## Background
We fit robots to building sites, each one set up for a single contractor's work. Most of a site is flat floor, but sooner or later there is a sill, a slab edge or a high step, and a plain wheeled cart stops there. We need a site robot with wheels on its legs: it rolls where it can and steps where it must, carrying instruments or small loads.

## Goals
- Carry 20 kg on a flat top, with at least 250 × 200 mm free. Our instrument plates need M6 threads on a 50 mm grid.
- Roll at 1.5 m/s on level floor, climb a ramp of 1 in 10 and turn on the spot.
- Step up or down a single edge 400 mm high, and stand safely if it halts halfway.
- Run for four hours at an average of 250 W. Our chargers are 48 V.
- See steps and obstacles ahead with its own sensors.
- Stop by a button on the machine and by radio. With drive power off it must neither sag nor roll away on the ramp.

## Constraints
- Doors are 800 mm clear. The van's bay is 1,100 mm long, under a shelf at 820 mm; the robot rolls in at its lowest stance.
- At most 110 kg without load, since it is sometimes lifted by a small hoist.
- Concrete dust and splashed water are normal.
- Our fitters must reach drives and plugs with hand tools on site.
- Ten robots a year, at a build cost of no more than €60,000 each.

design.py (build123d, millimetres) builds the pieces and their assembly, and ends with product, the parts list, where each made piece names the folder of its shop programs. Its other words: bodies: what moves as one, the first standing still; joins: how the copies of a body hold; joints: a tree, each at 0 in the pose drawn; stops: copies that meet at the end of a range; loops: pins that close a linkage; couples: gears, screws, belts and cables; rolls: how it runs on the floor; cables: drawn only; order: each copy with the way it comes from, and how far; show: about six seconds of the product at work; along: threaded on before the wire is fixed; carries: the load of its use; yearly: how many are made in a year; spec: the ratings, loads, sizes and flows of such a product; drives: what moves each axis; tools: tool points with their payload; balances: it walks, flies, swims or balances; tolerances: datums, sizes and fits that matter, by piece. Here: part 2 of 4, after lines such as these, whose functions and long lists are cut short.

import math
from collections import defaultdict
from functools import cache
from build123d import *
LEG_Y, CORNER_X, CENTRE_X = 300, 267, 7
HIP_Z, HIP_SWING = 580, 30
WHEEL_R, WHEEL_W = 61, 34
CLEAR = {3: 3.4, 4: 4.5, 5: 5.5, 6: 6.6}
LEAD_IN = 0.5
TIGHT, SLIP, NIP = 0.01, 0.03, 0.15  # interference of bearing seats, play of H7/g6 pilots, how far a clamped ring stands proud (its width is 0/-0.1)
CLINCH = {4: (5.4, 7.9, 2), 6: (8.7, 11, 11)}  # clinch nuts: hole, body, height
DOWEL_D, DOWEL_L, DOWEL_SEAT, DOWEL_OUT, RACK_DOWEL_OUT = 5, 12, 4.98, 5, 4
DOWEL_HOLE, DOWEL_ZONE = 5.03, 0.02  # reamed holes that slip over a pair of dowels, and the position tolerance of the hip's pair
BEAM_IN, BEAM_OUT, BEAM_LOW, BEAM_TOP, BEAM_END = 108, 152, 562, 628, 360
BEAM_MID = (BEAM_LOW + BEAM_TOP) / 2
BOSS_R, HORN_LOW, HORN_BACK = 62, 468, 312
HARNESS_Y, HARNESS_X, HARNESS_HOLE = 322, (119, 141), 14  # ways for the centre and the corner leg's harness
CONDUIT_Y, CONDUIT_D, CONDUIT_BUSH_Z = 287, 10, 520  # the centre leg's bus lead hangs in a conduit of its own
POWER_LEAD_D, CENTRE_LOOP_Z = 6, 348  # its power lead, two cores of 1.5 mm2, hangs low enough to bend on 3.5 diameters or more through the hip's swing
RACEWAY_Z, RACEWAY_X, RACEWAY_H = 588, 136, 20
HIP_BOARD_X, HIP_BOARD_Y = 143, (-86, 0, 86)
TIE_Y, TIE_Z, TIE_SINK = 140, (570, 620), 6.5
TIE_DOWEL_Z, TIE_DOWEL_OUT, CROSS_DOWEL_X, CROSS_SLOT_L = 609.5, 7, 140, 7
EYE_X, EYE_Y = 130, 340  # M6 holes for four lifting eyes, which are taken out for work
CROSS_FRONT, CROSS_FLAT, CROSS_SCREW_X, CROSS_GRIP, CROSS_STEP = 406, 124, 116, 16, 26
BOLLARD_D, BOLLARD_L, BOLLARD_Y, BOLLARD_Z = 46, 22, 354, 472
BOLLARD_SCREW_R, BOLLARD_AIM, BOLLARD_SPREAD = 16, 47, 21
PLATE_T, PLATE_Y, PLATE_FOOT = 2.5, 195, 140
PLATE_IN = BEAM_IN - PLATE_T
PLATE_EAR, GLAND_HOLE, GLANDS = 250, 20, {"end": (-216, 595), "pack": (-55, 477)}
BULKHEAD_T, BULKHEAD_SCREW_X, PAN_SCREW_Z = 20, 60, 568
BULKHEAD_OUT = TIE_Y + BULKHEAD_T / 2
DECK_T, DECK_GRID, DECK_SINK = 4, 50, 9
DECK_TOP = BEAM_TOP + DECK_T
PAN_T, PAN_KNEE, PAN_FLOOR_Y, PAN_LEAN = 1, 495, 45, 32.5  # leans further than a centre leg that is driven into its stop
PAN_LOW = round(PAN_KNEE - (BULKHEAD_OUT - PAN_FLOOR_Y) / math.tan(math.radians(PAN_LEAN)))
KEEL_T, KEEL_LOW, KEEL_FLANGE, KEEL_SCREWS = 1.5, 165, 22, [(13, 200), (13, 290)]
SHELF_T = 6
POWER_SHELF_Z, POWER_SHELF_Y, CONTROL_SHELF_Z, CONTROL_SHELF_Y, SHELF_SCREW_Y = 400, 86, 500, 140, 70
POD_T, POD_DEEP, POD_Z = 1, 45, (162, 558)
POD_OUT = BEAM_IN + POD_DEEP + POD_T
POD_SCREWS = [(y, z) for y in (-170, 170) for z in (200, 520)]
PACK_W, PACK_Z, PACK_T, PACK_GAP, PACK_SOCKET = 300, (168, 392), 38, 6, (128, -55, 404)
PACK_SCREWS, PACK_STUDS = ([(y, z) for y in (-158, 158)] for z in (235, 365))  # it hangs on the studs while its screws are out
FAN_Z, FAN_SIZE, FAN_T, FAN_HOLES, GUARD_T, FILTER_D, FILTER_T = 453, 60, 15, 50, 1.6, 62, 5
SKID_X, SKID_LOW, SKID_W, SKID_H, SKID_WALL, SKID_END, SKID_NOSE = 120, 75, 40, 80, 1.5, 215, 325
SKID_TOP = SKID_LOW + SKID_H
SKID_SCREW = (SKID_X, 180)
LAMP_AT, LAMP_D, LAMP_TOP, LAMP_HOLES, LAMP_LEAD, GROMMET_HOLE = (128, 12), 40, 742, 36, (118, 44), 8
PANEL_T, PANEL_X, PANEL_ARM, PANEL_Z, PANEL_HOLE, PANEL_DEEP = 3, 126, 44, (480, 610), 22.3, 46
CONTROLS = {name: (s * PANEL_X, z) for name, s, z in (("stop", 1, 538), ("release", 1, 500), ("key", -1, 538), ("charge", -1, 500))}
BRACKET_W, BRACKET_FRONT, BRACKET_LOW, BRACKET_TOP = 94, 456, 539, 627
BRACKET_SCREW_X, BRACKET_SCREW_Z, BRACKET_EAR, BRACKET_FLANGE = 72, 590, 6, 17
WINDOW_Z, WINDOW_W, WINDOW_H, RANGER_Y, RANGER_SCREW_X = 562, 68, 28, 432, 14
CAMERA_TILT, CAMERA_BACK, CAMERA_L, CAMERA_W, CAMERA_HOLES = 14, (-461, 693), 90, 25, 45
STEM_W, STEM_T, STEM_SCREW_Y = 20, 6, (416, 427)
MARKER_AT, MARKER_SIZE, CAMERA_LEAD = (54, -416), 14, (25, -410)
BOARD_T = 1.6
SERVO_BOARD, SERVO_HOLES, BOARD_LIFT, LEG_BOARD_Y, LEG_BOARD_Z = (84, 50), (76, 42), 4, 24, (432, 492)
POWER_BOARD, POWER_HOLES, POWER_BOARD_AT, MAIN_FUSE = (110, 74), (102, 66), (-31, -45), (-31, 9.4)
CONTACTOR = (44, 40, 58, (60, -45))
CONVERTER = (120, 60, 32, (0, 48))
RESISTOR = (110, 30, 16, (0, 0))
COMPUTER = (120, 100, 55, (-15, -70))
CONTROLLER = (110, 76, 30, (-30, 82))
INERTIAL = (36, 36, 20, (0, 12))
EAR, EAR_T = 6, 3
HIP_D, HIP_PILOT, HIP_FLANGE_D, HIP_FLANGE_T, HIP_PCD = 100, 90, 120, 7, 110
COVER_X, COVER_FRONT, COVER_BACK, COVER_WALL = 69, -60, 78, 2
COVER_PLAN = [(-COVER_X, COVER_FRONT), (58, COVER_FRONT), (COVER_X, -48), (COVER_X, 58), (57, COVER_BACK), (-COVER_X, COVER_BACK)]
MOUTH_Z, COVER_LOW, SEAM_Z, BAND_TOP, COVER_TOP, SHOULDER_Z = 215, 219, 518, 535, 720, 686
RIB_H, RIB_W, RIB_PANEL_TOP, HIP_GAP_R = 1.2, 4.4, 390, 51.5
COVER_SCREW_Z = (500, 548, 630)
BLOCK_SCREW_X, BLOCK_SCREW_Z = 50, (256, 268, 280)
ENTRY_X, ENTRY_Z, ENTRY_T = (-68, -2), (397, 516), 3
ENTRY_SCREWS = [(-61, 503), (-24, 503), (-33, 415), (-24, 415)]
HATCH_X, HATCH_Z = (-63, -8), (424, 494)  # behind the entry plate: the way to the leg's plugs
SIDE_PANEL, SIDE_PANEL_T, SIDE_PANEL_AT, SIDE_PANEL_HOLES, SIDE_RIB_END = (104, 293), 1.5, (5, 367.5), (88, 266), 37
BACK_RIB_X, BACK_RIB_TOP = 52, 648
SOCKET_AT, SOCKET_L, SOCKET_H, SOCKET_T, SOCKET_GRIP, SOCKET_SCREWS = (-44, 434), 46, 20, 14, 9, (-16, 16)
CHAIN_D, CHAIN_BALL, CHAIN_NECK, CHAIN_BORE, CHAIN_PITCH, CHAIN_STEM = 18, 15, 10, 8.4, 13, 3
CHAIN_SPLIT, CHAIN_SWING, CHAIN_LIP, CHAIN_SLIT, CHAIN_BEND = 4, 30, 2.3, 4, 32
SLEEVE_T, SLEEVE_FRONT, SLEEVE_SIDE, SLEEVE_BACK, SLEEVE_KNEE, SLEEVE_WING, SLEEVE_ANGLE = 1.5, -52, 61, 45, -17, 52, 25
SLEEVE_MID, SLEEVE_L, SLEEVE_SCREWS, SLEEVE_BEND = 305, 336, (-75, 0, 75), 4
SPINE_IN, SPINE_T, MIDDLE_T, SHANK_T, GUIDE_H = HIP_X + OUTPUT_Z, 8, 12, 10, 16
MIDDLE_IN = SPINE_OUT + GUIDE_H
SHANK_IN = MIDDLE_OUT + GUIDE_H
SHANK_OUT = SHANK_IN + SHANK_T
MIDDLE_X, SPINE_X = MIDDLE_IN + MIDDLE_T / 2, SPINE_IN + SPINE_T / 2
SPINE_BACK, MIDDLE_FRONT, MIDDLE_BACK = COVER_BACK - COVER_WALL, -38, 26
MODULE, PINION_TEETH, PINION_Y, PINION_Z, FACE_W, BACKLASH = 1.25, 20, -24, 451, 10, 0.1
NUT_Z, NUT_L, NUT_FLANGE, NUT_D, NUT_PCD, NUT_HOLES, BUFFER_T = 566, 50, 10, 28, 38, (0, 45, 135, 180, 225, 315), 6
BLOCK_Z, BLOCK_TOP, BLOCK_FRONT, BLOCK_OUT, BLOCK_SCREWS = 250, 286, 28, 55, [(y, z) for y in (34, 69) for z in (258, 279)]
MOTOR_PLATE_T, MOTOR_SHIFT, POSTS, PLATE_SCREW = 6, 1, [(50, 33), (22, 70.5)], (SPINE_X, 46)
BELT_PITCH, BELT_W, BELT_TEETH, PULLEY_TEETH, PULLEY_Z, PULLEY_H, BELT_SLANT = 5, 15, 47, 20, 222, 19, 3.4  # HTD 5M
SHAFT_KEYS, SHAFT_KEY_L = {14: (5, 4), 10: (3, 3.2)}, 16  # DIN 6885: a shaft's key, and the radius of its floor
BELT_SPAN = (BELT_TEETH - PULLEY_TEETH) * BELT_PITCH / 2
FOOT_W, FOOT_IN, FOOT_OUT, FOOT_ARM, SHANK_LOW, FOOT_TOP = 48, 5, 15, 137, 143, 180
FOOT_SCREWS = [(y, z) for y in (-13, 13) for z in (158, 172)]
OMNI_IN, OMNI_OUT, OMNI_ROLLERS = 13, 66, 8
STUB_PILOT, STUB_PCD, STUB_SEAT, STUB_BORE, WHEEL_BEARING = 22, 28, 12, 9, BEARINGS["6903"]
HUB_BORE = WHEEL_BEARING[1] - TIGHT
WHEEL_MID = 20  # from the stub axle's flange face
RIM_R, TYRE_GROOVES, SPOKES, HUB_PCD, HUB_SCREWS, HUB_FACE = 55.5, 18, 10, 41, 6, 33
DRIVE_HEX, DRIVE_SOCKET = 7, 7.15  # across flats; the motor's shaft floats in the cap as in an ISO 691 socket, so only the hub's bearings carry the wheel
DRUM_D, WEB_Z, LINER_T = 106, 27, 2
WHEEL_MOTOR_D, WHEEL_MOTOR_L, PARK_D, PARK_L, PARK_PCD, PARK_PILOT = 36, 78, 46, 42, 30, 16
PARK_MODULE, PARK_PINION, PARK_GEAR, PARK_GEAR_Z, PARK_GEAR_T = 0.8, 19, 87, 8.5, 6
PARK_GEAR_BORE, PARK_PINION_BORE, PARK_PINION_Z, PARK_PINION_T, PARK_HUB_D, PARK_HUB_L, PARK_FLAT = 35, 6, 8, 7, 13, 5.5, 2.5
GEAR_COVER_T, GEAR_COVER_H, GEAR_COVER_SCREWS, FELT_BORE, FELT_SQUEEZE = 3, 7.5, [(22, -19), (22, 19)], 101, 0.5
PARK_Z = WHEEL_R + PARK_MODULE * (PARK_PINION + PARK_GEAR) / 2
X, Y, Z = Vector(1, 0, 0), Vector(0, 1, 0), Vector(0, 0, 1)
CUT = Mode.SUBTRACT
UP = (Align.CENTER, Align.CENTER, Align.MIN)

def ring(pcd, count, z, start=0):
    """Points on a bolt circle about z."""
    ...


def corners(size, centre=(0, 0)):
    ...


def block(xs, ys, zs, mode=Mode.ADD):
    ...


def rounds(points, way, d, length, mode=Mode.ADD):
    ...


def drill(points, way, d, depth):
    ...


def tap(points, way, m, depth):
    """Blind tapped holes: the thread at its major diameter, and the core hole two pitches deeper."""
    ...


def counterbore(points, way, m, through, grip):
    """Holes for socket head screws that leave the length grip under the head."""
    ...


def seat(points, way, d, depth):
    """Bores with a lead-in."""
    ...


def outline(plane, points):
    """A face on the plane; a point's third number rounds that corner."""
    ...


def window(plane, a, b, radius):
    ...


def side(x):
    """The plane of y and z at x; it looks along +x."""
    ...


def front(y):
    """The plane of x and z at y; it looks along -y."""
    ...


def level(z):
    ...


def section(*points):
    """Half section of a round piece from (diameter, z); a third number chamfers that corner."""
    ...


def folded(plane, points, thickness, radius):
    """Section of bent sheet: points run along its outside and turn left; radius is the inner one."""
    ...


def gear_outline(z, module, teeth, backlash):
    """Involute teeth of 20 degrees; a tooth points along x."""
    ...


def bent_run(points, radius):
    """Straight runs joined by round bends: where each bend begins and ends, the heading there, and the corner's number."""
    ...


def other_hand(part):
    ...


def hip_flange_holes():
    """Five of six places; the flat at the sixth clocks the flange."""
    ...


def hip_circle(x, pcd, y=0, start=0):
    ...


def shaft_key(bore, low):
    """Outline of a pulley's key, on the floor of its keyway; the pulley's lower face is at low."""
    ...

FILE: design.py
def make_slide_motor_shaft():
    with BuildPart() as shaft:
        rounds([(0, 0, PULLEY_Z - BLOCK_Z)], Z, 14, 54.9)
        extrude(shaft_key(14, PULLEY_Z - BLOCK_Z), 5, mode=CUT)
    return shaft.part


def make_pulley(bore, flanges):
    """The belt is slipped on over the pulley that has only its upper flange."""
    (key, floor), d, t = SHAFT_KEYS[bore], PULLEY_TEETH * BELT_PITCH / math.pi - 1.14, 1.2
    with BuildPart() as pulley:
        rounds([(0, 0, 0)], Z, d, PULLEY_H)
        with PolarLocations(d / 2, PULLEY_TEETH):
            Box(4.4, 3.2, PULLEY_H, align=UP, mode=CUT)  # HTD 5M grooves
        rounds([(0, 0, PULLEY_H - t), (0, 0, 0)][:flanges], Z, 36, t)
        drill([(0, 0, 0)], Z, bore, PULLEY_H)
        block((0, floor + key + 0.2), (-key / 2, key / 2), (0, PULLEY_H), CUT)
        drill([(floor + key, 0, PULLEY_H / 2)], X, 4, d)  # set screw over the key
    return pulley.part


def make_belt():
    r = PULLEY_TEETH * BELT_PITCH / (2 * math.pi)
    turn = math.pi * r

    def spot(s, h):
        lap, s = divmod(s, BELT_SPAN + turn)
        p = Vector(s - BELT_SPAN / 2, r + h) if s < BELT_SPAN else Vector(BELT_SPAN / 2, 0) + Vector(0, r + h).rotate(Axis.Z, -math.degrees((s - BELT_SPAN) / r))
        p = p * (-1) ** int(lap)
        return p.X + BELT_SPAN / 2, p.Y
    teeth = [spot((k + 0.5) * BELT_PITCH + s, h) for k in range(BELT_TEETH) for s, h in ((-1.5, -0.5), (-0.8, -2.6), (0.8, -2.6), (1.5, -0.5))]
    with BuildPart() as belt:
        with BuildSketch():
            with Locations((BELT_SPAN / 2, 0)):
                SlotCenterToCenter(BELT_SPAN, 2 * r + 2.4)
            Polygon(*teeth[::-1], align=None, mode=CUT)
        extrude(amount=BELT_W / 2, both=True)
    return belt.part


def make_servo_board():
    with BuildPart() as board:
        extrude(window(level(0), *[(-s / 2, s / 2) for s in SERVO_BOARD], 2), BOARD_T)
        drill([(*p, 0) for p in corners(SERVO_HOLES)], Z, 3.2, BOARD_T)
    return board.part


# ---------------------------------------------------------------- leg covers
def grown(points, by):
    """A convex anticlockwise outline, moved outward."""
    spots = [Vector(*p) for p in points]
    outs = [(b - a).normalized().cross(Z) for a, b in zip(spots, spots[1:] + spots[:1])]
    return [tuple(p + (a + b) * (by / (1 + a.dot(b))))[:2] for p, a, b in zip(spots, outs[-1:] + outs, outs)]


def rib(plane, a, b):
    """Foot of a rib from a to b on the plane."""
    a, b = Vector(*a), Vector(*b)
    across = Z.cross((b - a).normalized()) * (RIB_W / 2)
    return outline(plane, [tuple(p)[:2] for p in (a - across, b - across, b + across, a + across)])


def gabled(plane, a, b):
    """An opening whose top is printed without support."""
    eave = b[1] - (a[1] - a[0]) / 2 + 6
    return outline(plane, [(a[0], b[0], 4), (a[1], b[0], 4), (a[1], eave), (sum(a) / 2 + 6, b[1]), (sum(a) / 2 - 6, b[1]), (a[0], eave)])


def side_panel_screws(x):
    return [(x, *p) for p in corners(SIDE_PANEL_HOLES, SIDE_PANEL_AT)]


def make_side_panel():  # its length lies along x
    face, (wide, long) = level(SIDE_PANEL_T), (size / 2 for size in SIDE_PANEL)
    a, b = long - 2.5, wide - 2.5
    with BuildPart() as panel:
        extrude(window(level(0), (-long, long), (-wide, wide), 1), SIDE_PANEL_T)
        for s in (-1, 1):  # crossed ribs in a frame
            extrude(rib(face, (-a, s * b), (a, s * b)), RIB_H, taper=45)
            extrude(rib(face, (s * a, -b), (s * a, b)), RIB_H, taper=45)
            extrude(rib(face, (3 - a, s * SIDE_RIB_END), (a - 3, -s * SIDE_RIB_END)), RIB_H - 0.2, taper=45)
        drill([(x, y, 0) for y, x in corners(SIDE_PANEL_HOLES)], Z, CLEAR[3], SIDE_PANEL_T)
    return panel.part


@cache
def make_lower_cover_a():
    face, left, right, low, high = front(COVER_FRONT), -COVER_X + 3, 55, COVER_LOW + 4, SEAM_Z - 6
    y, z = SIDE_PANEL_AT
    with BuildPart() as cover:
        extrude(outline(level(COVER_LOW), [(*p, 2) for p in COVER_PLAN]), SEAM_Z - COVER_LOW)
        for p, q in (((left, low), (left, RIB_PANEL_TOP)), ((right, low), (right, high)), ((left, low), (right, low)), ((left, RIB_PANEL_TOP), (right, RIB_PANEL_TOP))):  # crossed ribs in a frame
            extrude(rib(face, p, q), RIB_H, taper=45)
        for a, b in ((left + 2, right - 2), (right - 2, left + 2)):
            extrude(rib(face, (a, low + 3), (b, RIB_PANEL_TOP - 3)), RIB_H - 0.2, taper=45)
        extrude(outline(level(COVER_LOW), grown(COVER_PLAN, -COVER_WALL)), SEAM_Z - COVER_LOW, mode=CUT)
        for points, way in (([(x, COVER_FRONT, z) for x, z in ENTRY_SCREWS], Y), (side_panel_screws(COVER_X), -X)):
            with Locations(*[Plane(Vector(p) + way * COVER_WALL, z_dir=way).location for p in points]):
                Cone(7.5, 3.5, 4, align=UP)  # screw bosses
            drill(points, way, 2.3, COVER_WALL + 4)
        extrude(gabled(face, HATCH_X, HATCH_Z), -COVER_WALL, mode=CUT)
        extrude(gabled(side(COVER_X), (y - 35, y + 35), (z - 122, z + 122)), -COVER_WALL, mode=CUT)  # way to the ball screw and the rails
        drill([(SPINE_X, COVER_BACK, COVER_SCREW_Z[0])], -Y, CLEAR[4], COVER_WALL)
        drill([(BLOCK_SCREW_X, COVER_BACK, z) for z in BLOCK_SCREW_Z], -Y, CLEAR[3], COVER_WALL)
    return cover.part


def make_lower_cover_b():
    return other_hand(make_lower_cover_a())


def hood(by):
    """The upper cover's outer body, grown by a distance."""
    foot = SEAM_Z - 10
    from_front = [(-COVER_X, foot), (COVER_X, foot), (COVER_X, COVER_TOP - 8), (COVER_X - 8, COVER_TOP), (5, COVER_TOP), (-COVER_X, SHOULDER_Z)]
    from_side = [(COVER_FRONT, foot), (COVER_BACK, foot), (COVER_BACK, 650), (52, COVER_TOP - 10), (40, COVER_TOP), (COVER_FRONT + 5, COVER_TOP), (COVER_FRONT, COVER_TOP - 5)]
    with BuildPart(mode=Mode.PRIVATE) as body:
        extrude(outline(level(SEAM_Z), grown(COVER_PLAN, by)), COVER_TOP - SEAM_Z)
        extrude(outline(front(0), grown(from_front, by)), 100, both=True, mode=Mode.INTERSECT)
        extrude(outline(side(0), grown(from_side, by)), 100, both=True, mode=Mode.INTERSECT)
    return body.part


@cache
def make_upper_cover_a():
    outer, room = hood(0), hood(-COVER_WALL)
    with BuildPart() as cover:
        add(outer)
        extrude(outline(level(SEAM_Z), [(*p, 2) for p in grown(COVER_PLAN, RIB_H)]), BAND_TOP - SEAM_Z)  # seam band
        back = Plane((0, COVER_BACK, 0), x_dir=-X, z_dir=Y)
        extrude(rib(back, (-BACK_RIB_X, BAND_TOP - 3), (-BACK_RIB_X, BACK_RIB_TOP)), RIB_H - 0.2, taper=45)
        add(room, mode=CUT)
        drill([(-COVER_X - 2, 0, HIP_Z)], X, 2 * HIP_GAP_R, 6)  # it comes down over the hip
        block((-COVER_X - 2, -COVER_X + 4), (-HIP_GAP_R, HIP_GAP_R), (SEAM_Z, HIP_Z), CUT)
        drill([(SPINE_X, COVER_BACK, z) for z in COVER_SCREW_Z[1:]], -Y, CLEAR[4], COVER_WALL)
    return cover.part


def make_upper_cover_b():
    return other_hand(make_upper_cover_a())


def make_hip_apron():  # closes the upper cover's slot under the hip
    with BuildPart() as apron:
        extrude(window(level(0), (SEAM_Z - 18 - HIP_Z, -20), (0.5 - HIP_GAP_R, HIP_GAP_R - 0.5), 1), 2)
        drill([(0, 0, 0)], Z, 2 * HIP_GAP_R, 2)
    return apron.part


def sleeve_line():
    """The sleeve's outer face, seen from above."""
    wing = Vector(SLEEVE_KNEE, SLEEVE_FRONT) + Vector(-SLEEVE_WING, 0).rotate(Axis.Z, -SLEEVE_ANGLE)
    return [(wing.X, wing.Y), (SLEEVE_KNEE, SLEEVE_FRONT), (SLEEVE_SIDE, SLEEVE_FRONT), (SLEEVE_SIDE, SLEEVE_BACK)]


def sleeve_fold():
    return front(0), sleeve_line(), SLEEVE_T, SLEEVE_BEND


def make_sleeve():  # lies along y; turned end for end it serves the other hand. The blank's edges are brushed to a break of 0.2 before it is bent
    with BuildPart() as sleeve:
        extrude(folded(*sleeve_fold()), SLEEVE_L / 2, both=True)
        drill([(MIDDLE_X, s, SLEEVE_FRONT) for s in SLEEVE_SCREWS], Z, CLEAR[4], SLEEVE_T)
    return sleeve.part


@cache
def make_mouth_plate_a():
    t, wing = COVER_LOW - MOUTH_Z, sleeve_line()[0]
    edge = SLEEVE_FRONT - 3.5
    with BuildPart() as plate:
        extrude(outline(level(-t / 2), [(*p, 3) for p in grown(COVER_PLAN, 3)]), t)
        extrude(outline(level(-t / 2), [(wing[0] - 2, wing[1] - 1), (SLEEVE_KNEE, edge), (SLEEVE_SIDE + 1.5, edge, 5), (SLEEVE_SIDE + 1.5, SLEEVE_BACK + 2), (SHANK_OUT, SLEEVE_BACK + 2),
                                        (SHANK_OUT, MIDDLE_BACK + 1.5), (MIDDLE_IN - 1.5, MIDDLE_BACK + 1.5), (MIDDLE_IN - 1.5, 22.5),
                                        (SPINE_IN - 2, 22.5), (SPINE_IN - 2, -24), (wing[0] - 2, -24)]), t, mode=CUT)
        drill([(*p, -t / 2) for p in POSTS], Z, CLEAR[4], t)
    return plate.part


def make_mouth_plate_b():
    return other_hand(make_mouth_plate_a())


def make_entry_plate():
    with BuildPart() as plate:
        extrude(window(front(ENTRY_T / 2), ENTRY_X, ENTRY_Z, 5), ENTRY_T)
        drill([(x, -ENTRY_T / 2, z) for x, z in ENTRY_SCREWS], Y, CLEAR[3], ENTRY_T)
        drill([(SOCKET_AT[0], -ENTRY_T / 2, SOCKET_AT[1])], Y, 13, ENTRY_T)
        drill([(SOCKET_AT[0] + s, -ENTRY_T / 2, SOCKET_AT[1]) for s in SOCKET_SCREWS], Y, 3, ENTRY_T)
    return plate.part


def make_leg_connector():
    with BuildPart() as shell:
        extrude(window(level(0), (-SOCKET_L / 2, SOCKET_L / 2), (-SOCKET_H / 2, SOCKET_H / 2), 2), SOCKET_T)
        rounds([(0, 0, 0)], -Z, 12, 13)
        drill([(-SOCKET_L / 2, 0, SOCKET_T / 2)], X, 12, 3)  # takes the end of the cable guide
        counterbore([(s, 0, SOCKET_T) for s in SOCKET_SCREWS], -Z, 3, SOCKET_T, SOCKET_GRIP)
    return shell.part


HARNESS_D, OUTLET = 8, (SOCKET_AT[0] - SOCKET_L / 2, COVER_FRONT - ENTRY_T - SOCKET_T / 2, SOCKET_AT[1])
HANGER_HOLE = (HARNESS_X[1] - CORNER_X, LEG_Y - HARNESS_Y, HORN_LOW)
CORNER_LOOP = [HANGER_HOLE, (*HANGER_HOLE[:2], 436), (-165, -71, 431), (-177, -90, 369), (-115, -88, 363), (-95, *OUTLET[1:]), OUTLET]
CENTRE_LOOP = [HANGER_HOLE, (*HANGER_HOLE[:2], CENTRE_LOOP_Z), (-96, -56, CENTRE_LOOP_Z), (-94, *OUTLET[1:]), OUTLET]


@cache
def chain_balls():
    """Centres of the cable chain's balls, a pitch apart, from the leg to the hanger."""
    run = bent_run(CORNER_LOOP[::-1], CHAIN_BEND)
    path = Wire([Edge.make_tangent_arc(a, way, b) if k % 2 else Edge.make_line(a, b) for k, ((a, way, _), (b, _, _)) in enumerate(zip(run, run[1:]))])
    balls = [Vector(OUTLET) - X * CHAIN_D / 2]
    for spot in path.positions([k / 4000 for k in range(4001)]):
        if (spot - balls[-1]).length >= CHAIN_PITCH and spot.X < balls[0].X:
            balls.append(balls[-1] + (spot - balls[-1]).normalized() * CHAIN_PITCH)
    plumb = Vector(*HANGER_HOLE[:2], balls[-2].Z)  # the last one hangs under the hanger's hole
    return [*balls[:-1], plumb + Z * math.sqrt(CHAIN_PITCH ** 2 - (plumb - balls[-2]).length ** 2)]


def chain_socket(z):
    """A cup that reaches past the middle of the ball at z."""
    with Locations((0, 0, z)):
        Sphere(CHAIN_D / 2)
        Sphere(CHAIN_BALL / 2 + 0.05, mode=CUT)
    drill([(0, 0, z + CHAIN_LIP)], Z, CHAIN_D, CHAIN_D)


def chain_bore(ball):
    """Slit, so that the harness's cores are laid in one by one with their plugs on. A ball's mouth flares by the joint's swing."""
    Cylinder(CHAIN_BORE / 2, 2 * CHAIN_D, mode=CUT)
    block((0, CHAIN_D), (-CHAIN_SLIT / 2, CHAIN_SLIT / 2), (-CHAIN_D, CHAIN_D), CUT)
    if ball:
        with Locations((0, 0, -CHAIN_BALL / 2 - 1)):
            Cone(CHAIN_BORE / 2 + CHAIN_BALL / 2 * math.tan(math.radians(CHAIN_SWING)), CHAIN_BORE / 2, CHAIN_BALL / 2, align=UP, mode=CUT)


def make_chain_link():
    with BuildPart() as link:
        Sphere(CHAIN_BALL / 2)
        rounds([(0, 0, 0)], Z, CHAIN_NECK, CHAIN_PITCH)
        chain_socket(CHAIN_PITCH)
        chain_bore(True)
    return link.part


def make_chain_outlet():  # springs into the leg's connector
    with BuildPart() as end:
        rounds([(0, 0, -CHAIN_D / 2 - CHAIN_STEM)], Z, 12.08, CHAIN_D / 2)
        chain_socket(0)
        chain_bore(False)
    return end.part


def make_chain_inlet():  # springs into the hanger
    with BuildPart() as end:
        Sphere(CHAIN_BALL / 2)
        rounds([(0, 0, 0)], Z, CHAIN_NECK, CHAIN_D)
        rounds([(0, 0, CHAIN_BALL / 2)], Z, HARNESS_HOLE + 0.08, CHAIN_D - CHAIN_BALL / 2)
        chain_bore(True)
    return end.part


def make_cable_bush(bore):  # split, so that it goes round a finished lead; its upper part is squeezed into the hole
    with BuildPart() as bush:
        revolve(section((bore, -24), (bore + 2, -24), (HARNESS_HOLE + 0.4, -4), (HARNESS_HOLE + 0.4, 12, 1), (bore, 12)), Axis.Z)
        block((0, HARNESS_HOLE), (-0.1, 0.1), (-24, 12), CUT)
    return bush.part


# ---------------------------------------------------------------- feet
def axle_points(x, pcd, count, z=WHEEL_R, start=0):
    return [(x, p.Y, z + p.X) for p in ring(pcd, count, 0, start)]


def gear_cover_screws(x):
    return [(x, y, WHEEL_R + up) for up, y in GEAR_COVER_SCREWS]


def foot_head(inner):
    """The arm that lies under the shank and the cheek that is screwed to it."""
    extrude(outline(front(FOOT_W / 2), [(inner, FOOT_ARM), (SHANK_OUT, FOOT_ARM), (SHANK_OUT, SHANK_LOW), (SHANK_IN, SHANK_LOW), (SHANK_IN, FOOT_TOP),
                                        (SHANK_IN - 12, FOOT_TOP), (SHANK_IN - 12, FOOT_ARM + 13), (inner, FOOT_ARM + 13)]), FOOT_W)
    drill([(SHANK_IN, *p) for p in FOOT_SCREWS], -X, CLEAR[5], 12)


def make_foot_bracket():
    t = FOOT_OUT - FOOT_IN
    with BuildPart() as bracket:
        block((FOOT_IN, FOOT_OUT), (-FOOT_W / 2, FOOT_W / 2), (WHEEL_R, FOOT_ARM))
        rounds([(FOOT_IN, 0, WHEEL_R)], X, FOOT_W, t)
        foot_head(FOOT_IN)
        seat([(FOOT_OUT, 0, WHEEL_R)], -X, STUB_PILOT, t)
        drill(axle_points(FOOT_IN, STUB_PCD, 4, start=45), X, CLEAR[3], t)
        drill([(FOOT_IN, 0, PARK_Z)], X, PARK_PILOT, t)
        counterbore(axle_points(FOOT_OUT, PARK_PCD, 3, PARK_Z), -X, 3, t, 6.6)
        drill(gear_cover_screws(FOOT_IN), X, 3, t)
    return bracket.part


def make_omni_bracket():
    with BuildPart() as bracket:
        extrude(outline(side(OMNI_IN), [(-FOOT_W / 2, WHEEL_R - 23, 6), (FOOT_W / 2, WHEEL_R - 23, 6), (FOOT_W / 2, FOOT_ARM), (-FOOT_W / 2, FOOT_ARM)]), OMNI_OUT - OMNI_IN)
        foot_head(OMNI_IN)
        rounds([(OMNI_OUT, 0, WHEEL_R)], X, 44, 5)
        drill([(OMNI_OUT + 5, 0, WHEEL_R)], -X, 36, 42)
        block((SHANK_OUT, OMNI_OUT), (-FOOT_W / 2, FOOT_W / 2), (FOOT_ARM - BUFFER_T, FOOT_ARM), CUT)  # the sleeve stays clear while the buffer gives
        extrude(window(side(OMNI_IN), (-21, 21), (85, FOOT_ARM - BUFFER_T - 4), 9), 50, mode=CUT)
        seat([(OMNI_IN, 0, WHEEL_R)], X, STUB_PILOT, 16)
        tap(axle_points(OMNI_IN, STUB_PCD, 4, start=45), X, 3, 8.5)
    return bracket.part


def make_stub_axle():
    race, clip = WHEEL_BEARING[0] + TIGHT, STUB_SEAT + 2 * WHEEL_BEARING[2]
    with BuildPart() as axle:
        revolve(section((STUB_BORE, -2), (STUB_PILOT - SLIP, -2, LEAD_IN), (STUB_PILOT - SLIP, 0), (36, 0, 0.3), (36, 6, 0.3), (20, 6), (20, STUB_SEAT), (race, STUB_SEAT),
                        (race, clip), (16.2, clip), (16.2, clip + 1.3), (race, clip + 1.3), (race, clip + 3, LEAD_IN), (STUB_BORE, clip + 3)), Axis.Z)
        counterbore(ring(STUB_PCD, 4, 6, 45), -Z, 3, 6, 2.8)
    return axle.part


def make_wheel_hub():
    inner, outer, boss, spigot = WHEEL_MID - WHEEL_W / 2, WHEEL_MID + WHEEL_W / 2, PARK_GEAR_Z + PARK_GEAR_T, PARK_GEAR_BORE - SLIP
    with BuildPart() as hub:
        revolve(section((HUB_BORE, STUB_SEAT), (26, STUB_SEAT), (26, PARK_GEAR_Z + 1), (spigot, PARK_GEAR_Z + 1, LEAD_IN), (spigot, boss), (48, boss), (48, WEB_Z), (DRUM_D, WEB_Z), (DRUM_D, inner, 1),
                        (2 * RIM_R, inner, LEAD_IN), (2 * RIM_R, outer, LEAD_IN), (2 * RIM_R - 8, outer), (2 * RIM_R - 8, HUB_FACE), (HUB_BORE, HUB_FACE, LEAD_IN)), Axis.Z)
        for k in range(SPOKES):
            extrude(outline(level(WEB_Z).rotated((0, 0, 360 * k / SPOKES)), [(25.5, -5.6, 3.5), (47.5, -12.6, 3.5), (49.5, 0, 20), (47.5, 12.6, 3.5), (25.5, 5.6, 3.5)]), HUB_FACE - WEB_Z, mode=CUT)
        tap(ring(HUB_PCD, HUB_SCREWS, HUB_FACE), -Z, 3, 7.5)
        tap(ring(HUB_PCD, HUB_SCREWS, boss, 30), Z, 3, 7.5)
    return hub.part


def make_wheel_liner():  # shuts the spoke windows from behind
    with BuildPart() as liner:
        rounds([(0, 0, WEB_Z)], -Z, DRUM_D - 0.6, LINER_T)
        drill([(0, 0, WEB_Z)], -Z, 48.6, LINER_T)
    return liner.part


def make_gear_cover():  # stands still and shuts the drum, in which the brake's gears run in grease
    with BuildPart() as cover:
        revolve(section((36.4, 0), (DRUM_D - 1, 0), (DRUM_D - 1, GEAR_COVER_T), (FELT_BORE, GEAR_COVER_T), (FELT_BORE, GEAR_COVER_H, LEAD_IN),
                        (FELT_BORE - 5, GEAR_COVER_H), (FELT_BORE - 5, GEAR_COVER_T), (36.4, GEAR_COVER_T)), Axis.Z)
        drill([(PARK_Z - WHEEL_R, 0, 0)], Z, PARK_PINION_BORE + 1, GEAR_COVER_T)
        drill([(*p, 0) for p in GEAR_COVER_SCREWS], Z, CLEAR[3], GEAR_COVER_T)
    return cover.part


def make_wheel_cap():
    clip, spigot = STUB_SEAT + 2 * WHEEL_BEARING[2], HUB_BORE - SLIP
    with BuildPart() as cap:
        revolve(section((0, clip + 4), (26, clip + 4), (26, clip), (spigot, clip, 0.3), (spigot, HUB_FACE), (48, HUB_FACE), (48, HUB_FACE + 4, LEAD_IN), (0, HUB_FACE + 4)), Axis.Z)
        with BuildSketch(level(clip)):
            RegularPolygon(DRIVE_SOCKET / 2, 6, major_radius=False)
        extrude(amount=12, mode=CUT)
        drill(ring(HUB_PCD, HUB_SCREWS, HUB_FACE), Z, CLEAR[3], 4)
    return cap.part


def make_park_gear():
    with BuildPart() as gear:
        extrude(gear_outline(PARK_GEAR_Z, PARK_MODULE, PARK_GEAR, BACKLASH / 2), PARK_GEAR_T, Z)
        seat([(0, 0, PARK_GEAR_Z + PARK_GEAR_T)], -Z, PARK_GEAR_BORE, PARK_GEAR_T)
        drill(ring(HUB_PCD, HUB_SCREWS, PARK_GEAR_Z, 30), Z, CLEAR[3], PARK_GEAR_T)
        drill(ring(55, 12, PARK_GEAR_Z, 15), Z, 8, PARK_GEAR_T)
    return gear.part


def make_park_pinion():
    with BuildPart() as pinion:
        extrude(gear_outline(0, PARK_MODULE, PARK_PINION, BACKLASH / 2), PARK_PINION_T, Z)
        rounds([(0, 0, PARK_PINION_T)], Z, PARK_HUB_D, PARK_HUB_L)
        drill([(0, 0, 0)], Z, PARK_PINION_BORE, PARK_PINION_T + PARK_HUB_L)
        drill([(0, 0, PARK_PINION_T + PARK_HUB_L / 2)], Y, 3, PARK_HUB_D)  # set screw
    return pinion.part


def make_tyre():
    half, d = WHEEL_W / 2, 2 * WHEEL_R
    with BuildPart() as tyre:
        revolve(outline(Plane.XZ, [(RIM_R + 0.05, -half), (WHEEL_R - 0.8, -half, 3), (WHEEL_R, -half / 3), (WHEEL_R, half / 3), (WHEEL_R - 0.8, half, 3), (RIM_R + 0.05, half)]), Axis.Z)
        with PolarLocations(d / 2, TYRE_GROOVES):
            Box(4.4, 3, WHEEL_W, mode=CUT)
    return tyre.part


def make_wheel_motor():
    with BuildPart() as motor:
        revolve(section((0, -WHEEL_MOTOR_L), (WHEEL_MOTOR_D, -WHEEL_MOTOR_L, 1), (WHEEL_MOTOR_D, 0), (STUB_PILOT - SLIP, 0), (STUB_PILOT - SLIP, 2), (8.1, 2), (8.1, -16), (0, -16)), Axis.Z)
        block((0, 23), (-10, 10), (-WHEEL_MOTOR_L + 1, -WHEEL_MOTOR_L + 28))  # terminal box
        drill(ring(STUB_PCD, 4, 0, 45), -Z, 3, 8.5)
    return motor.part


def make_wheel_motor_plug():
    with BuildPart() as plug:
        rounds([(23, 0, -WHEEL_MOTOR_L + 13)], X, 17, 15)
    return plug.part


def make_wheel_motor_shaft():
    start = FOOT_OUT - FOOT_IN + STUB_SEAT + 2 * WHEEL_BEARING[2] + 3.5
    with BuildPart() as shaft:
        rounds([(0, 0, -15.9)], Z, 8, start + 15.9)
        with BuildSketch(level(start)):
            RegularPolygon(DRIVE_HEX / 2, 6, major_radius=False)
        extrude(amount=7)
    return shaft.part


def make_park_brake():
    with BuildPart() as brake:
        revolve(section((0, -PARK_L), (PARK_D, -PARK_L, 3), (PARK_D, 0), (PARK_PILOT - SLIP, 0), (PARK_PILOT - SLIP, 2), (PARK_PINION_BORE + 0.1, 2), (PARK_PINION_BORE + 0.1, -20), (0, -20)), Axis.Z)
        drill(ring(PARK_PCD, 3, 0), -Z, 3, 7)
    return brake.part


def make_park_brake_shaft():
    end = FOOT_OUT - FOOT_IN + PARK_PINION_Z + PARK_PINION_T + PARK_HUB_L
    with BuildPart() as shaft:
        rounds([(0, 0, -19.9)], Z, PARK_PINION_BORE - 0.02, end + 19.9)
        block((-3, 3), (PARK_FLAT, 4), (end - PARK_HUB_L, end), CUT)
    return shaft.part


def make_omni_hub():
    end = STUB_SEAT + 2 * WHEEL_BEARING[2] + 4
    with BuildPart() as hub:
        revolve(section((26, STUB_SEAT - 3), (44, STUB_SEAT - 3), (64, WHEEL_MID - 5), (64, WHEEL_MID + 5), (44, end), (HUB_BORE, end), (HUB_BORE, STUB_SEAT), (26, STUB_SEAT)), Axis.Z)
        with Locations((0, 0, WHEEL_MID)):
            with PolarLocations(37.5, OMNI_ROLLERS, start_angle=180 / OMNI_ROLLERS):
                Box(14.8, 3, 9)  # forks of the rollers
    return hub.part


def make_omni_roller(radius, half, hollow):
    """A barrel about z whose outline follows the wheel's circle."""
    end = math.sqrt(WHEEL_R ** 2 - half ** 2) - WHEEL_R + radius
    with BuildPart() as roller:
        with BuildSketch(Plane.XZ):
            with BuildLine():
                ThreePointArc((end, -half), (radius, 0), (end, half))
                Polyline((end, half), (0, half), (0, -half), (end, -half))
            make_face()
        revolve(axis=Axis.Z)
        for s in (-1, 1) if hollow else ():  # the small rollers' ends run in here
            drill([(0, 0, s * half)], -s * Z, 22, hollow)
    return roller.part


# ---------------------------------------------------------------- body
def bollard_screws(x, s):
    arms = [Vector(0, -BOLLARD_SCREW_R, 0).rotate(Axis.X, k * BOLLARD_SPREAD - BOLLARD_AIM) for k in (-1, 1)]
    return [(x, s * (BOLLARD_Y + arm.Y), BOLLARD_Z + arm.Z) for arm in arms]

def make_side_beam():
    width = BEAM_OUT - BEAM_IN
    with BuildPart() as beam:
        with BuildSketch(side(BEAM_IN)) as shape:
            with Locations((0, BEAM_MID)):
                Rectangle(2 * LEG_Y, BEAM_TOP - BEAM_LOW)
            for s in (-1, 1):
                with Locations((s * LEG_Y, HIP_Z)):
                    Circle(BOSS_R)
                add(outline(Plane.XY, [(s * BEAM_END, BEAM_TOP), (s * BEAM_END, HORN_LOW + 20), (s * (BEAM_END - 20), HORN_LOW), (s * HORN_BACK, HORN_LOW, 4), (s * HORN_BACK, BEAM_TOP)]))  # hanger
            add(outline(Plane.XY, [(-BEAM_END, HORN_LOW), (BEAM_END, HORN_LOW), (BEAM_END, BEAM_TOP), (-BEAM_END, BEAM_TOP)]), mode=Mode.INTERSECT)
            fillet([v for v in shape.vertices() if abs(math.hypot(abs(v.X) - LEG_Y, v.Y - HIP_Z) - BOSS_R) < 0.01 and abs(v.X) < BEAM_END - 1 and v.Y < BEAM_LOW + 1], 9)
        extrude(amount=width)
        inside, bay = (BEAM_LOW + 4, BEAM_TOP - 4), (8 - TIE_Y, TIE_Y - 8)
        extrude(window(side(BEAM_IN), bay, inside, 9), HIP_BOARD_X - BEAM_IN, mode=CUT)  # bay of three servo boards
        for ys, half in [(bay, 17)] + [((y - 32, y + 32), 27) for y in HIP_BOARD_Y]:  # each stands on spacers at its corners
            extrude(window(side(BEAM_IN), ys, (BEAM_MID - half, BEAM_MID + half), 9), width - 3, mode=CUT)
        extrude(window(side(BEAM_IN), (-LEG_Y, LEG_Y), (RACEWAY_Z - RACEWAY_H / 2, RACEWAY_Z + RACEWAY_H / 2), 9), RACEWAY_X - BEAM_IN, mode=CUT)
        extrude(window(side(BEAM_IN), (-TIE_Y - 30, TIE_Y + 30), (RACEWAY_Z - RACEWAY_H / 2, TIE_DOWEL_Z - 5.5), 9), RACEWAY_X - BEAM_IN, mode=CUT)
        drill([(BEAM_OUT, *p) for y in HIP_BOARD_Y for p in corners(SERVO_HOLES, (y, BEAM_MID))], -X, 3, BEAM_OUT - HIP_BOARD_X)
        for s in (-1, 1):
            extrude(window(side(BEAM_IN), (s * (TIE_Y + 8), s * (LEG_Y - BOSS_R + 4)), inside, 9), width - 3, mode=CUT)
            for x, way in ((BEAM_IN, X), (BEAM_OUT, -X)):
                seat([(x, s * LEG_Y, HIP_Z)], way, HIP_PILOT, width)
                tap(hip_circle(x, HIP_PCD, s * LEG_Y)[1:], way, 5, 11.5)
            counterbore([(BEAM_OUT, s * TIE_Y, z) for z in TIE_Z], -X, 6, width, width - TIE_SINK)
            tap([(CROSS_SCREW_X, s * BEAM_END, z) for z in TIE_Z], -s * Y, 6, 10.5)
            drill([(BEAM_IN, s * TIE_Y, TIE_DOWEL_Z)], X, DOWEL_SEAT, DOWEL_L - TIE_DOWEL_OUT)
            drill([(CROSS_DOWEL_X, s * BEAM_END, TIE_Z[1])], -s * Y, DOWEL_SEAT, DOWEL_L - DOWEL_OUT)
            tap([(EYE_X, s * EYE_Y, BEAM_TOP)], -Z, 6, 14)
            tap(bollard_screws(BEAM_OUT, s), -X, 4, 10)
            drill([(x, s * HARNESS_Y, HORN_LOW) for x in HARNESS_X], Z, HARNESS_HOLE, HIP_Z - HORN_LOW - 30)
        drill([(HARNESS_X[0], CONDUIT_Y, HIP_Z - BOSS_R)], Z, HARNESS_HOLE, BOSS_R / 2)
        drill([(*LAMP_LEAD, BEAM_TOP)], -Z, 12, 8)  # way of the lamp's lead
    return beam.part


def make_cross_beam():
    wall, lane = CROSS_FRONT - 10, 100
    half = [(CROSS_FLAT, -CROSS_FRONT), (BEAM_OUT, -BEAM_END - 4), (BEAM_OUT, -BEAM_END), (lane, -BEAM_END), (lane, -wall, 10)]
    with BuildPart() as beam:
        extrude(outline(level(BEAM_LOW), half + [(-p[0], *p[1:]) for p in half[::-1]]), BEAM_TOP - BEAM_LOW)
        extrude(window(level(BEAM_TOP), (10 - lane, lane - 10), (4 - CROSS_FRONT, -BEAM_END), 9), -CROSS_STEP, mode=CUT)  # the centre leg leans in here
        for s in (-1, 1):
            extrude(window(front(-BEAM_END), (s * (lane + 4), s * (CROSS_FLAT + 4)), (TIE_Z[0] + 8, TIE_Z[1] - 8), 7), 34, mode=CUT)
        counterbore([(s * CROSS_SCREW_X, -CROSS_FRONT, z) for s in (-1, 1) for z in TIE_Z], Y, 6, CROSS_FRONT - BEAM_END, CROSS_GRIP)
        drill([(CROSS_DOWEL_X, -BEAM_END, TIE_Z[1])], -Y, DOWEL_HOLE, DOWEL_OUT + 1)
        with BuildSketch(front(-BEAM_END)):  # the other side beam's dowel finds a slot, which takes up the core's width
            with Locations((-CROSS_DOWEL_X, TIE_Z[1])):
                SlotOverall(CROSS_SLOT_L, DOWEL_HOLE)
        extrude(amount=DOWEL_OUT + 1, mode=CUT)
        drill([(s * BRACKET_SCREW_X, -CROSS_FRONT, BRACKET_SCREW_Z) for s in (-1, 1)], Y, 5, CROSS_FRONT - wall)
    return beam.part


def make_bulkhead():
    half = BULKHEAD_T / 2
    with BuildPart() as wall:
        block((-PLATE_IN, PLATE_IN), (-half, half), (BEAM_LOW, BEAM_TOP))
        for s in (-1, 1):
            extrude(window(front(-half), (s * 4, s * (PLATE_IN - 22)), (BEAM_LOW + 12, BEAM_TOP - 14), 8), 3 - BULKHEAD_T, mode=CUT)
            tap([(s * PLATE_IN, 0, z) for z in TIE_Z], -s * X, 6, 16.5)
            drill([(s * PLATE_IN, 0, TIE_DOWEL_Z)], -s * X, DOWEL_D, TIE_DOWEL_OUT)
            tap([(s * BULKHEAD_SCREW_X, 0, BEAM_TOP)], -Z, 4, 9.5)
            tap([(s * BULKHEAD_SCREW_X, half, PAN_SCREW_Z)], -Y, 4, 10.5)
    return wall.part


def shelf_screws(x):
    return [(x, s * SHELF_SCREW_Y, z + SHELF_T / 2) for s in (-1, 1) for z in (POWER_SHELF_Z, CONTROL_SHELF_Z)]


def fan_screws(x):
    return [(x, *p) for p in corners((FAN_HOLES, FAN_HOLES), (0, FAN_Z))]


def side_plate_fold():
    return front(0), [(PLATE_IN, BEAM_TOP), (PLATE_IN, SKID_TOP), (PLATE_FOOT, SKID_TOP)], PLATE_T, 3


def make_side_plate():  # the blank's edges are brushed to a break of 0.2 before it is bent
    with BuildPart() as plate:
        extrude(folded(*side_plate_fold()), PLATE_Y, both=True)
        extrude(window(side(PLATE_IN), (-PLATE_EAR, PLATE_EAR), (BEAM_LOW, BEAM_TOP), 3), PLATE_T)  # it covers the side beam's pockets up to the hips
        drill([(PLATE_IN, s * LEG_Y, HIP_Z) for s in (-1, 1)], X, HIP_FLANGE_D + 1, PLATE_T)
        for s in (-1, 1):  # behind the pack and below the belly pan
            extrude(outline(side(PLATE_IN), [(s * y, z, 8) for y, z in ((26, 185), (140, 185), (140, 375), (84, 375), (50, PAN_LOW - 8), (26, PAN_LOW - 8))]), PLATE_T, mode=CUT)
        extrude(window(side(PLATE_IN), (-128, 128), (BEAM_LOW + 6, BEAM_TOP - 7), 8), PLATE_T, mode=CUT)  # way to the hips' boards
        drill([(PLATE_IN, *p) for p in GLANDS.values()], X, GLAND_HOLE, PLATE_T)
        with BuildSketch(side(PLATE_IN)):
            for k in range(-3, 4):
                with Locations((0, FAN_Z + 7.5 * k)):
                    SlotOverall(52 - 2 * k * k, 5)  # the fan's grille
        extrude(amount=PLATE_T, mode=CUT)
        drill([(PLATE_IN, s * TIE_Y, z) for s in (-1, 1) for z in TIE_Z], X, CLEAR[6], PLATE_T)
        drill([(PLATE_IN, s * TIE_Y, TIE_DOWEL_Z) for s in (-1, 1)], X, CLEAR[5], PLATE_T)
        drill([(PLATE_IN, *p) for p in POD_SCREWS] + [(PLATE_IN, s * y, z) for y, z in KEEL_SCREWS for s in (-1, 1)] + fan_screws(PLATE_IN), X, CLEAR[4], PLATE_T)
        drill([(PLATE_IN, *p) for p in PACK_SCREWS], X, CLINCH[4][0], PLATE_T)
        drill([(PLATE_IN, *p) for p in PACK_STUDS], X, 4, PLATE_T)
        drill(shelf_screws(PLATE_IN), X, CLEAR[3], PLATE_T)
        drill([(SKID_SCREW[0], s * SKID_SCREW[1], SKID_TOP) for s in (-1, 1)], Z, CLEAR[5], PLATE_T)
    return plate.part


def keel_fold():
    return level(KEEL_LOW), [(-PLATE_IN, KEEL_FLANGE), (-PLATE_IN, -KEEL_T / 2), (PLATE_IN, -KEEL_T / 2), (PLATE_IN, KEEL_FLANGE)], KEEL_T, 2


def make_keel():  # shear web between the side plates, with a notch for the centre legs
    with BuildPart() as web:
        extrude(folded(*keel_fold()), PAN_LOW - 1 - KEEL_LOW)
        extrude(window(front(0), (-74, 74), (KEEL_LOW - 10, KEEL_LOW + 40), 8), KEEL_T, both=True, mode=CUT)
        for s in (-1, 1):
            drill([(s * PLATE_IN, *p) for p in KEEL_SCREWS], -s * X, CLINCH[4][0], KEEL_T)
    return web.part


def pod_fold():
    return level(POD_Z[0]), [(BEAM_IN + 0.5, -PLATE_Y), (POD_OUT, -PLATE_Y), (POD_OUT, PLATE_Y), (BEAM_IN + 0.5, PLATE_Y)], POD_T, 2


def make_pod_cover():  # the blank's edges are brushed to a break of 0.2 before it is bent
    with BuildPart() as cover:
        extrude(folded(*pod_fold()), POD_Z[1] - POD_Z[0])
        drill([(POD_OUT, *p) for p in POD_SCREWS], -X, CLEAR[4], POD_T)
        with BuildSketch(side(POD_OUT)):
            with Locations(*[(0, FAN_Z + 8 * k) for k in range(-4, 5)]):
                SlotOverall(80, 4)
        extrude(amount=-POD_T, mode=CUT)
    return cover.part


def pan_fold():
    half = [(PAN_FLOOR_Y, PAN_LOW), (BULKHEAD_OUT + PAN_T, PAN_KNEE), (BULKHEAD_OUT + PAN_T, PAN_SCREW_Z + 12)]
    return side(0), [(-y, z) for y, z in half[::-1]] + half, PAN_T, 2


def make_belly_pan():
    with BuildPart() as pan:
        extrude(folded(*pan_fold()), PLATE_IN - 0.6, both=True)
        for s in (-1, 1):
            drill([(k * BULKHEAD_SCREW_X, s * BULKHEAD_OUT, PAN_SCREW_Z) for k in (-1, 1)], s * Y, CLEAR[4], PAN_T)
    return pan.part


def ears(unit):
    length, _, _, (x, y) = unit
    return [(x + s * (length / 2 + EAR), y) for s in (-1, 1)]


def shelf(half, windows, units):
    extrude(window(level(0), (-PLATE_IN, PLATE_IN), (-half, half), 2), SHELF_T)
    for xs, ys in windows:
        extrude(window(level(0), xs, ys, 6), SHELF_T, mode=CUT)
    drill([(*p, 0) for unit in units for p in ears(unit)], Z, 4, SHELF_T)
    for s in (-1, 1):
        tap([(s * PLATE_IN, k * SHELF_SCREW_Y, SHELF_T / 2) for k in (-1, 1)], -s * X, 3, 8.5)


def make_power_shelf():
    with BuildPart() as plate:
        shelf(POWER_SHELF_Y, [((-74, 2), (-70, -22)), ((-48, 48), (26, 70)), ((72, 97), (-14, 56)), ((-97, -74), (4, 56))], (CONTACTOR, CONVERTER, RESISTOR))
        drill([(*p, 0) for p in corners(POWER_HOLES, POWER_BOARD_AT)], Z, 3, SHELF_T)
    return plate.part


def make_control_shelf():
    with BuildPart() as plate:
        shelf(CONTROL_SHELF_Y, [((-66, 36), (-126, -30)), ((-76, 16), (52, 126)), ((42, 88), (34, 126)), ((60, 88), (-126, -20)), ((-92, -36), (-12, 36)), ((36, 92), (-10, 24))], (COMPUTER, CONTROLLER, INERTIAL))
    return plate.part


def deck_screws(z):
    return [(*p, z) for p in corners((2 * BULKHEAD_SCREW_X, 2 * TIE_Y))]


def lamp_screws(z):
    return [(LAMP_AT[0], LAMP_AT[1] + s * LAMP_HOLES / 2, z) for s in (-1, 1)]


def payload_grid(z):
    return [(i * DECK_GRID, j * DECK_GRID, z) for i in range(-1, 2) for j in range(-2, 3)]


def make_deck():
    with BuildPart() as deck:
        extrude(window(level(0), (-BEAM_OUT, BEAM_OUT), (-BULKHEAD_OUT, BULKHEAD_OUT), 8), DECK_T)
        drill(payload_grid(0), Z, CLINCH[6][0], DECK_T)  # blind M6 clinch nuts
        with Locations(*deck_screws(DECK_T)):  # sunk, so that a load lies flat
            CounterSinkHole(CLEAR[4] / 2, DECK_SINK / 2, DECK_T, counter_sink_angle=90)
        drill(lamp_screws(0), Z, 3, DECK_T)
        drill([(*LAMP_LEAD, 0)], Z, GROMMET_HOLE, DECK_T)
    return deck.part


def make_control_panel():  # its two arms hang beside the centre leg
    outer, inner = PANEL_X + PANEL_ARM / 2, PANEL_X - PANEL_ARM / 2
    half = [(inner, BEAM_LOW), (inner, PANEL_Z[0]), (outer, PANEL_Z[0]), (outer, PANEL_Z[1])]
    with BuildPart() as panel:
        extrude(outline(front(PANEL_T), [(x, z, 8) for x, z in half] + [(-x, z, 8) for x, z in half[::-1]]), PANEL_T)
        drill([(s * BRACKET_SCREW_X, 0, BRACKET_SCREW_Z) for s in (-1, 1)], Y, CLEAR[5], PANEL_T)
        drill([(x, 0, z) for x, z in CONTROLS.values()], Y, PANEL_HOLE, PANEL_T)
    return panel.part


def make_hip_cap():  # closes the hip seat that carries no leg
    with BuildPart() as cap:
        rounds([(0, 0, 0)], Z, HIP_FLANGE_D, 2)
        hip_flange_holes()
    return cap.part


def make_bollard():  # keeps the hanging cable guide off the leg
    with BuildPart() as drum:
        revolve(section((0, 0), (BOLLARD_D, 0, LEAD_IN), (BOLLARD_D, BOLLARD_L, 3), (0, BOLLARD_L)), Axis.Z)
        counterbore([Vector(BOLLARD_SCREW_R, 0, BOLLARD_L).rotate(Axis.Z, k * BOLLARD_SPREAD) for k in (-1, 1)], -Z, 4, BOLLARD_L, 12)
    return drum.part


def make_skid_tube():
    with BuildPart() as tube:
        block((-SKID_W / 2, SKID_W / 2), (-SKID_END, SKID_END), (0, SKID_H))
        block((SKID_WALL - SKID_W / 2, SKID_W / 2 - SKID_WALL), (-SKID_END, SKID_END), (SKID_WALL, SKID_H - SKID_WALL), CUT)
        drill([(SKID_SCREW[0] - SKID_X, s * SKID_SCREW[1], SKID_H) for s in (-1, 1)], -Z, CLEAR[5], SKID_WALL)
    return tube.part


def make_skid_nose():  # along x from the tube's end
    length, half, fit, plug = SKID_NOSE - SKID_END, SKID_W / 2 + 2, SKID_WALL + 0.3, SKID_SCREW[1] - SKID_END - 12
    with BuildPart() as nose:
        extrude(outline(front(half), [(0, 0), (38, 0, 20), (length + 3, 38, 14), (length - 16, SKID_H, 3), (0, SKID_H)]), 2 * half)
        block((plug, 0), (fit - SKID_W / 2, SKID_W / 2 - fit), (fit, SKID_H - fit))
        extrude(outline(front(15.5), [(plug, 4.5), (37, 4.5), (length - 7, 40), (length - 20, 66), (plug, 66)]), 31, mode=CUT)
        drill([(SKID_SCREW[1] - SKID_END, 0, SKID_H - fit)], -Z, 6, 13)  # seat of an M5 insert
    return nose.part


def make_sensor_bracket():
    half, depth, wide, tip = BRACKET_W / 2, BRACKET_FRONT - CROSS_FRONT, 62, BRACKET_SCREW_X + 9
    flange = [(half, BRACKET_LOW + 8), (half, BRACKET_LOW + 13, 4.5), (wide, BRACKET_LOW + 13, 6), (wide, BRACKET_TOP)]
    ear = [(wide, BRACKET_SCREW_Z - 20), (wide, BRACKET_SCREW_Z - 12, 4.5), (tip, BRACKET_SCREW_Z - 12, 6), (tip, BRACKET_SCREW_Z + 12, 6), (wide, BRACKET_SCREW_Z + 12, 4.5), (wide, BRACKET_SCREW_Z + 20)]
    with BuildPart() as bracket:
        extrude(outline(front(-CROSS_FRONT), [(-half, BRACKET_LOW, 8), (half, BRACKET_LOW, 8), (half, BRACKET_TOP), (-half, BRACKET_TOP)]), depth)
        for points, thickness in ((flange, BRACKET_FLANGE), (ear, BRACKET_EAR)):
            extrude(outline(front(-CROSS_FRONT), points + [(-p[0], *p[1:]) for p in points[::-1]]), thickness)
        with BuildSketch(front(-CROSS_FRONT)):
            with Locations((0, WINDOW_Z)):
                SlotOverall(WINDOW_W, WINDOW_H)
            with Locations((-25, 604), (25, 604)):
                RectangleRounded(30, 32, 9)
        extrude(amount=depth, mode=CUT)
        drill([(s * BRACKET_SCREW_X, -CROSS_FRONT, BRACKET_SCREW_Z) for s in (-1, 1)], -Y, CLEAR[5], BRACKET_EAR)
        drill([(s * RANGER_SCREW_X, -RANGER_Y, BRACKET_LOW) for s in (-1, 1)], Z, CLEAR[3], WINDOW_Z - WINDOW_H / 2 - BRACKET_LOW)
        tap([(0, -y, BRACKET_TOP) for y in STEM_SCREW_Y], -Z, 4, 11.5)
        block((CAMERA_LEAD[0] - 5, CAMERA_LEAD[0] + 5), (-CROSS_FRONT, -CROSS_FRONT - 8), (WINDOW_Z, BRACKET_TOP), CUT)  # the camera's lead is laid in from behind
    return bracket.part


CAMERA_UP = Z.rotate(Axis.X, CAMERA_TILT)
CAMERA_LOOK = (-Y).rotate(Axis.X, CAMERA_TILT)


def camera_point(up, forward):
    return Vector(0, *CAMERA_BACK) + CAMERA_UP * up + CAMERA_LOOK * forward


def make_camera_stem():
    def down_to(z, forward):
        return camera_point((z - camera_point(0, forward).Z) / CAMERA_UP.Z, forward)
    toe, heel, tip, nape = down_to(BRACKET_TOP, 0), down_to(BRACKET_TOP + STEM_T, -STEM_T), camera_point(30, 0), camera_point(30, -STEM_T)
    with BuildPart() as stem:
        extrude(outline(side(0), [(toe.Y, toe.Z), (-CROSS_FRONT - 4, BRACKET_TOP), (-CROSS_FRONT - 4, heel.Z), (heel.Y, heel.Z, 4.5), (nape.Y, nape.Z, 2), (tip.Y, tip.Z)]), STEM_W / 2, both=True)
        drill([(0, -y, BRACKET_TOP) for y in STEM_SCREW_Y], Z, CLEAR[4], STEM_T)
        drill([camera_point(s * CAMERA_HOLES / 2, 0) for s in (-1, 1)], -CAMERA_LOOK, CLEAR[3], STEM_T)
    return stem.part


def make_power_board():
    with BuildPart() as board:
        extrude(window(level(0), *[(-s / 2, s / 2) for s in POWER_BOARD], 2), BOARD_T)
        drill([(*p, 0) for p in corners(POWER_HOLES)], Z, 3.2, BOARD_T)
        drill([(MAIN_FUSE[0], s * MAIN_FUSE[1], 0) for s in (-1, 1)], Z, 2.4, BOARD_T)  # pegs of the fuse holders
    return board.part


def make_depth_camera():
    with BuildPart() as case:
        with BuildSketch():
            SlotOverall(CAMERA_L, CAMERA_W)
        extrude(amount=CAMERA_W)
        fillet(case.edges().group_by(Axis.Z)[0], 4)
        with BuildSketch(level(CAMERA_W)):
            SlotOverall(CAMERA_L - 7, CAMERA_W - 7)
        extrude(amount=-1.5, mode=CUT)
        drill([(s * CAMERA_HOLES / 2, 0, 0) for s in (-1, 1)], Z, 3, 5)
        block((-CAMERA_L / 2 - 14, -CAMERA_L / 2 + 3), (-7, 7), (8, 18))  # plug
    return case.part


def make_depth_camera_glass():
    with BuildPart() as glass:
        with BuildSketch(level(CAMERA_W - 1.5)):
            SlotOverall(CAMERA_L - 7, CAMERA_W - 7)
        extrude(amount=1.5)
        drill([(x, 0, CAMERA_W) for x in (-32, -14, 18, 33)], -Z, 8, 0.6)  # lenses
    return glass.part


def make_range_sensor():
    with BuildPart() as sensor:
        with BuildSketch(front(11)):
            with Locations((0, 13)):
                SlotOverall(WINDOW_W - 4, 26)
        extrude(amount=22)
        drill([(s * 15, -11, 13) for s in (-1, 1)], Y, 14, 1)
        drill([(s * RANGER_SCREW_X, 0, 0) for s in (-1, 1)], Z, 3, 8)
    return sensor.part


def make_marker():
    with BuildPart() as cube:
        Box(MARKER_SIZE, MARKER_SIZE, MARKER_SIZE, align=UP)
        fillet(cube.edges().filter_by(Axis.Z), 2)
    return cube.part


LENS_Z, LAMP_FOOT = LAMP_TOP - DECK_TOP - 52, 4.5


def make_lamp_base():
    with BuildPart() as base:
        revolve(section((0, 0), (46, 0), (46, LAMP_FOOT), (22, LAMP_FOOT), (22, LENS_Z - 18), (LAMP_D, LENS_Z - 10), (LAMP_D, LENS_Z), (0, LENS_Z)), Axis.Z)
        drill([(0, s * LAMP_HOLES / 2, 0) for s in (-1, 1)], Z, CLEAR[3], LAMP_FOOT)
    return base.part


def make_lamp_lens():
    with BuildPart() as lens:
        rounds([(0, 0, LENS_Z)], Z, LAMP_D, LAMP_TOP - DECK_TOP - LENS_Z)
        fillet(lens.edges().group_by(Axis.Z)[-1], 3)
    return lens.part


def make_panel_body(collar, stem):
    """Button, key switch or socket for a 22 mm hole. The contacts, which clip on after the ring, are drawn as part of the barrel"""
    with BuildPart() as body:
        revolve(section((0, -PANEL_DEEP), (21, -PANEL_DEEP), (21, -13), (22, -13), (22, 0), (29.5, 0), (29.5, collar, 1), (16, collar), (16, collar + stem), (0, collar + stem)), Axis.Z)
    return body.part


def make_switch_key():
    with BuildPart() as key:
        block((-1, 1), (-4, 4), (10, 16))
        extrude(window(side(0), (-12, 12), (14, 32), 7), 1, both=True)
    return key.part


def make_stop_head():
    with BuildPart() as head:
        revolve(outline(Plane.XZ, [(0, 16), (20, 16), (20, 29, 6), (0, 32)]), Axis.Z)
    return head.part


def make_pack():
    with BuildPart() as pack:
        extrude(window(side(BEAM_IN + PACK_GAP), (-PACK_W / 2, PACK_W / 2), PACK_Z, 8), PACK_T)
        for _, z in (PACK_SCREWS[0], PACK_STUDS[0]):  # straps with an ear at each end
            extrude(window(side(BEAM_IN), (-PACK_W / 2 - 16, PACK_W / 2 + 16), (z - 10, z + 10), 4), EAR_T)
            block((BEAM_IN, BEAM_IN + PACK_GAP), (-PACK_W / 2, PACK_W / 2), (z - 10, z + 10))
        with Locations((*PACK_SOCKET[:2], PACK_Z[1])):
            Box(20, 30, PACK_SOCKET[2] - PACK_Z[1], align=UP)
        drill([(BEAM_IN, *p) for p in PACK_SCREWS + PACK_STUDS], X, CLEAR[4], EAR_T)
    return pack.part


def make_fan():  # it blows toward -z; the rotor is drawn as one with the frame
    half = FAN_SIZE / 2
    with BuildPart() as fan:
        extrude(window(level(0), (-half, half), (-half, half), 4), FAN_T)
        drill([(0, 0, 0)], Z, FAN_SIZE - 3, FAN_T)
        drill([(*p, 0) for p in corners((FAN_HOLES, FAN_HOLES))], Z, 4.3, FAN_T)
        rounds([(0, 0, 0)], Z, 26, FAN_T - 1)
        with PolarLocations(half - 9.5, 4, start_angle=45):
            Box(19, 3, 2, align=UP)  # struts
        with Locations(*[Rot(0, 0, 360 * k / 7) * Pos(19.5, 0, 8) * Rot(35, 0, 0) for k in range(7)]):
            Box(15, 13, 1)  # blades
    return fan.part
